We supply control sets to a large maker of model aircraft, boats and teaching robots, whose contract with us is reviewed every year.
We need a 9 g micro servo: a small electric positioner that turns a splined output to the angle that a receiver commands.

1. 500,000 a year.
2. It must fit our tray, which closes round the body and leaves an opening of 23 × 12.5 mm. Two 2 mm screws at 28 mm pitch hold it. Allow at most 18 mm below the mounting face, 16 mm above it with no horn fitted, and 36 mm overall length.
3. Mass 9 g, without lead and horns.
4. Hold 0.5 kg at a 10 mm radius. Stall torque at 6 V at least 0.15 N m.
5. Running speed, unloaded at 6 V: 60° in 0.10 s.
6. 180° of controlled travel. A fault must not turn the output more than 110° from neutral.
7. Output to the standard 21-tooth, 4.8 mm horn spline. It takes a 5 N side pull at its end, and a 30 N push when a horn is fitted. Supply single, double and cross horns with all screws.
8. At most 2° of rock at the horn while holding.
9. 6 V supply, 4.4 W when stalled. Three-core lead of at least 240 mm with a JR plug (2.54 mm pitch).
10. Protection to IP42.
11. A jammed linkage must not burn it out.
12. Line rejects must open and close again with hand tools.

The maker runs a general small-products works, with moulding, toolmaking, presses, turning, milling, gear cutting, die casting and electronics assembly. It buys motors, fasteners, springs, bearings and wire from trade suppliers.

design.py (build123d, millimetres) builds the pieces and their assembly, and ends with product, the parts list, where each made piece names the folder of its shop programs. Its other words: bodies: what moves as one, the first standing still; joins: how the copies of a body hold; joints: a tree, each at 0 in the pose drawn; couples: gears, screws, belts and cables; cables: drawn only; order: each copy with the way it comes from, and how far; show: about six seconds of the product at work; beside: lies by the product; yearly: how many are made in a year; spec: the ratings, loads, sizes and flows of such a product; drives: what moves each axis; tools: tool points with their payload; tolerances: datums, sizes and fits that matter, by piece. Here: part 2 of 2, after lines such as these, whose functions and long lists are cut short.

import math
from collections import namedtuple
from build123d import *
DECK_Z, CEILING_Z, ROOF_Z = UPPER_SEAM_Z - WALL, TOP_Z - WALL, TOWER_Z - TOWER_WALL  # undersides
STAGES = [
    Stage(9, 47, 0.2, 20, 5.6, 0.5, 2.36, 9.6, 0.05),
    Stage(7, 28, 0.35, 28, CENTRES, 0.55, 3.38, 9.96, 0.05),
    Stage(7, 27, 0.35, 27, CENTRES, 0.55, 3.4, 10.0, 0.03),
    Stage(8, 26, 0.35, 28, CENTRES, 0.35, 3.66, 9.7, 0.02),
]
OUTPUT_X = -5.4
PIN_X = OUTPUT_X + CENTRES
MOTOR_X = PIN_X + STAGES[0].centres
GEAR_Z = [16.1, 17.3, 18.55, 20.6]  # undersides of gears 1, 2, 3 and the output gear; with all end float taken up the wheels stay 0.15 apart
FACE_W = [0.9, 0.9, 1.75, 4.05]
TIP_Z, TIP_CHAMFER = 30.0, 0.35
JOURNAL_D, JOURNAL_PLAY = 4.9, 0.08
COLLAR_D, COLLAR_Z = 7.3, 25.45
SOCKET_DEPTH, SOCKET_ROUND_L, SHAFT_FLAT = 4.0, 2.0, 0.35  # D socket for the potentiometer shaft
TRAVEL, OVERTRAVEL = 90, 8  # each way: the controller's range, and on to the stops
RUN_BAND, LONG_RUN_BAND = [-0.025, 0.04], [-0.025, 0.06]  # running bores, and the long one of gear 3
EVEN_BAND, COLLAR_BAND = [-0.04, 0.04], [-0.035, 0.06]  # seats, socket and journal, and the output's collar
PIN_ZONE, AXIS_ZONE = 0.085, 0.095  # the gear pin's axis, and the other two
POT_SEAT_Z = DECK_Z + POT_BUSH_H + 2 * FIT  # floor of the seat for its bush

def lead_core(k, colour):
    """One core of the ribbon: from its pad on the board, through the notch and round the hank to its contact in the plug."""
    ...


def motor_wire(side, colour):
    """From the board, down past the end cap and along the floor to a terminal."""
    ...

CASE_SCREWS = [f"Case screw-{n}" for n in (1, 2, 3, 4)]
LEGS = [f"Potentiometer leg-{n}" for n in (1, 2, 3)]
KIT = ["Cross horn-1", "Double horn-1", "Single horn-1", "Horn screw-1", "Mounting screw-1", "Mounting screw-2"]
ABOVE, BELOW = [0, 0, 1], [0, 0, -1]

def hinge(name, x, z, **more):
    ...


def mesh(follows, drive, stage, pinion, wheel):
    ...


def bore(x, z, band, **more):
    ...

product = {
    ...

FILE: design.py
    "joints": [
        hinge("output", OUTPUT_X, COLLAR_Z, range=[-TRAVEL, TRAVEL]),
        hinge("gear 3", PIN_X, GEAR_Z[2]),
        hinge("gear 2", OUTPUT_X, GEAR_Z[1]),
        hinge("gear 1", PIN_X, GEAR_Z[0]),
        hinge("rotor", MOTOR_X, DECK_Z),
    ],
    "couples": [
        mesh("gear 3", "output", STAGES[3], "Gear 3-1", "Output gear-1"),
        mesh("gear 2", "gear 3", STAGES[2], "Gear 2-1", "Gear 3-1"),
        mesh("gear 1", "gear 2", STAGES[1], "Gear 1-1", "Gear 2-1"),
        mesh("rotor", "gear 1", STAGES[0], "Motor pinion-1", "Gear 1-1"),
    ],
    # 1.2 mN m stalled and 29000 rpm free at 6 V, through 262:1 at 60 % efficiency
    "drives": [{"joint": "output", "by": ["Motor can-1", "Motor rotor-1"], "rated": 0.049, "peak": 0.19, "speed": 667, "brake": False}],
    "tools": [{"on": "Output gear-1", "at": [OUTPUT_X, 0, TIP_Z], "payload_kg": 0.5}],
    # Rail V+: 3.7 to 6 V from the receiver, 0.74 A stalled and 1.4 A when the running motor is reversed; red and brown core, plug (3 A) to J1.
    # Rail +3V3: regulator U2 on the board, 3 mA, for the controller U1 and the potentiometer.
    # Motor: bridge Q1 to Q4 (2.9 A and more), each gate on a controller pin of its own for dead time and braking; two wires from M1 to the terminals.
    # Potentiometer: three legs soldered into RV1, wiper to the controller's analogue input.
    # Command: orange core, through R1 to the controller, which lets the motor coast when the pulses cease. No holding brake, fan or stop button.
    # The controller's program is not part of this design. It must keep the dead time and the range, and fall to 40 % duty after 3 s of stall.
    "cables": [
        lead_core(-1, "#f59a14 plastic"),
        lead_core(0, "#dc2820 plastic"),
        lead_core(1, "#5a3228 plastic"),
        motor_wire(1, "#dc2820 plastic"),
        motor_wire(-1, "black plastic"),
    ],
    "order": [
        {"group": "motor", "steps": [
            {"put": ["Motor can-1", "Motor end cap-1", "Motor terminal-1", "Motor terminal-2", "Motor rotor-1"]},
            {"put": ["Motor pinion-1"], "from": ABOVE, "travel": 4}]},
        {"put": ["Middle case-1"]},
        {"put": ["Gear pin-1"], "from": ABOVE, "travel": 5},
        {"put": ["@motor"], "from": BELOW, "travel": 16},
        # A pusher on its bare underside snaps the potentiometer home, and backs it while the output gear goes on
        {"put": ["Potentiometer-1", "Potentiometer shaft-1", *LEGS], "from": BELOW, "travel": 24},
        {"put": ["Gear 1-1"], "from": ABOVE, "travel": 12},
        {"put": ["Gear 2-1"], "from": ABOVE, "travel": 12},
        {"put": ["Gear 3-1"], "from": ABOVE, "travel": 10},
        {"put": ["Output gear-1"], "from": ABOVE, "travel": 8},
        {"put": ["Top cover-1"], "from": ABOVE, "travel": 16},
        # The board slides over the legs onto the rib ends; legs and motor wires are soldered there, through the open bottom
        {"put": ["Board-1"], "from": BELOW, "travel": 6},
        {"put": ["Bottom cover-1"], "from": BELOW, "travel": 8},
        {"put": CASE_SCREWS, "from": BELOW, "travel": 23},
        {"put": ["Label-1"], "from": [0, -1, 0], "travel": 4},
        {"put": ["Label-2"], "from": [0, 1, 0], "travel": 4},
        # The plug comes crimped to the lead, which is soldered to the board before the board goes in
        {"put": ["Plug housing-1", "Plug contact-1", "Plug contact-2", "Plug contact-3"], "from": ABOVE, "travel": 32},
        {"put": KIT, "from": ABOVE, "travel": 32},
    ],
    "beside": KIT,
    "tolerances": {
        "Gear 1": {"features": [bore(0, FACE_W[0], RUN_BAND)]},
        "Gear 2": {"features": [bore(0, FACE_W[1], RUN_BAND)]},
        "Gear 3": {"features": [bore(0, FACE_W[2], LONG_RUN_BAND)]},
        "Output gear": {"features": [
            bore(0, SOCKET_ROUND_L / 2, EVEN_BAND),
            {"at": [JOURNAL_D / 2, 0, ROOF_Z - GEAR_Z[3]], "size": EVEN_BAND}]},
        "Middle case": {"features": [
            bore(PIN_X, DECK_Z, EVEN_BAND, position=PIN_ZONE),
            bore(OUTPUT_X, GEAR_Z[0], RUN_BAND, position=AXIS_ZONE),
            bore(MOTOR_X, POT_SEAT_Z, EVEN_BAND, position=AXIS_ZONE)]},
        "Top cover": {"features": [
            bore(PIN_X, COLLAR_Z, EVEN_BAND, position=PIN_ZONE),
            bore(OUTPUT_X, ROOF_Z, COLLAR_BAND, position=AXIS_ZONE)]},
    },
    "show": [
        {"move": {"output": TRAVEL}, "seconds": 1.2},
        {"move": {"output": -TRAVEL}, "seconds": 2},
        {"move": {"output": TRAVEL / 2}, "seconds": 1.2},
        {"move": {"output": -TRAVEL / 2}, "seconds": 1},
        {"move": {"output": 0}, "seconds": 0.6},
    ],
    "spec": {
        "grams": 9,
        "size": [None, None, TIP_Z],
        "ip": 42,
        "volts": 6,
        "watts": 4.4,
        "loads": [
            {"joint": "output", "newton_metres": 0.049},
            {"on": "Output gear-1", "newtons": 5, "way": [0, 1, 0], "at": [OUTPUT_X, 0, TIP_Z]},  # the push rod's pull at rated torque
            {"on": "Output gear-1", "newtons": 30, "way": BELOW, "at": [OUTPUT_X, 0, TIP_Z]},  # a thumb pushing a horn on
        ],
    },
}
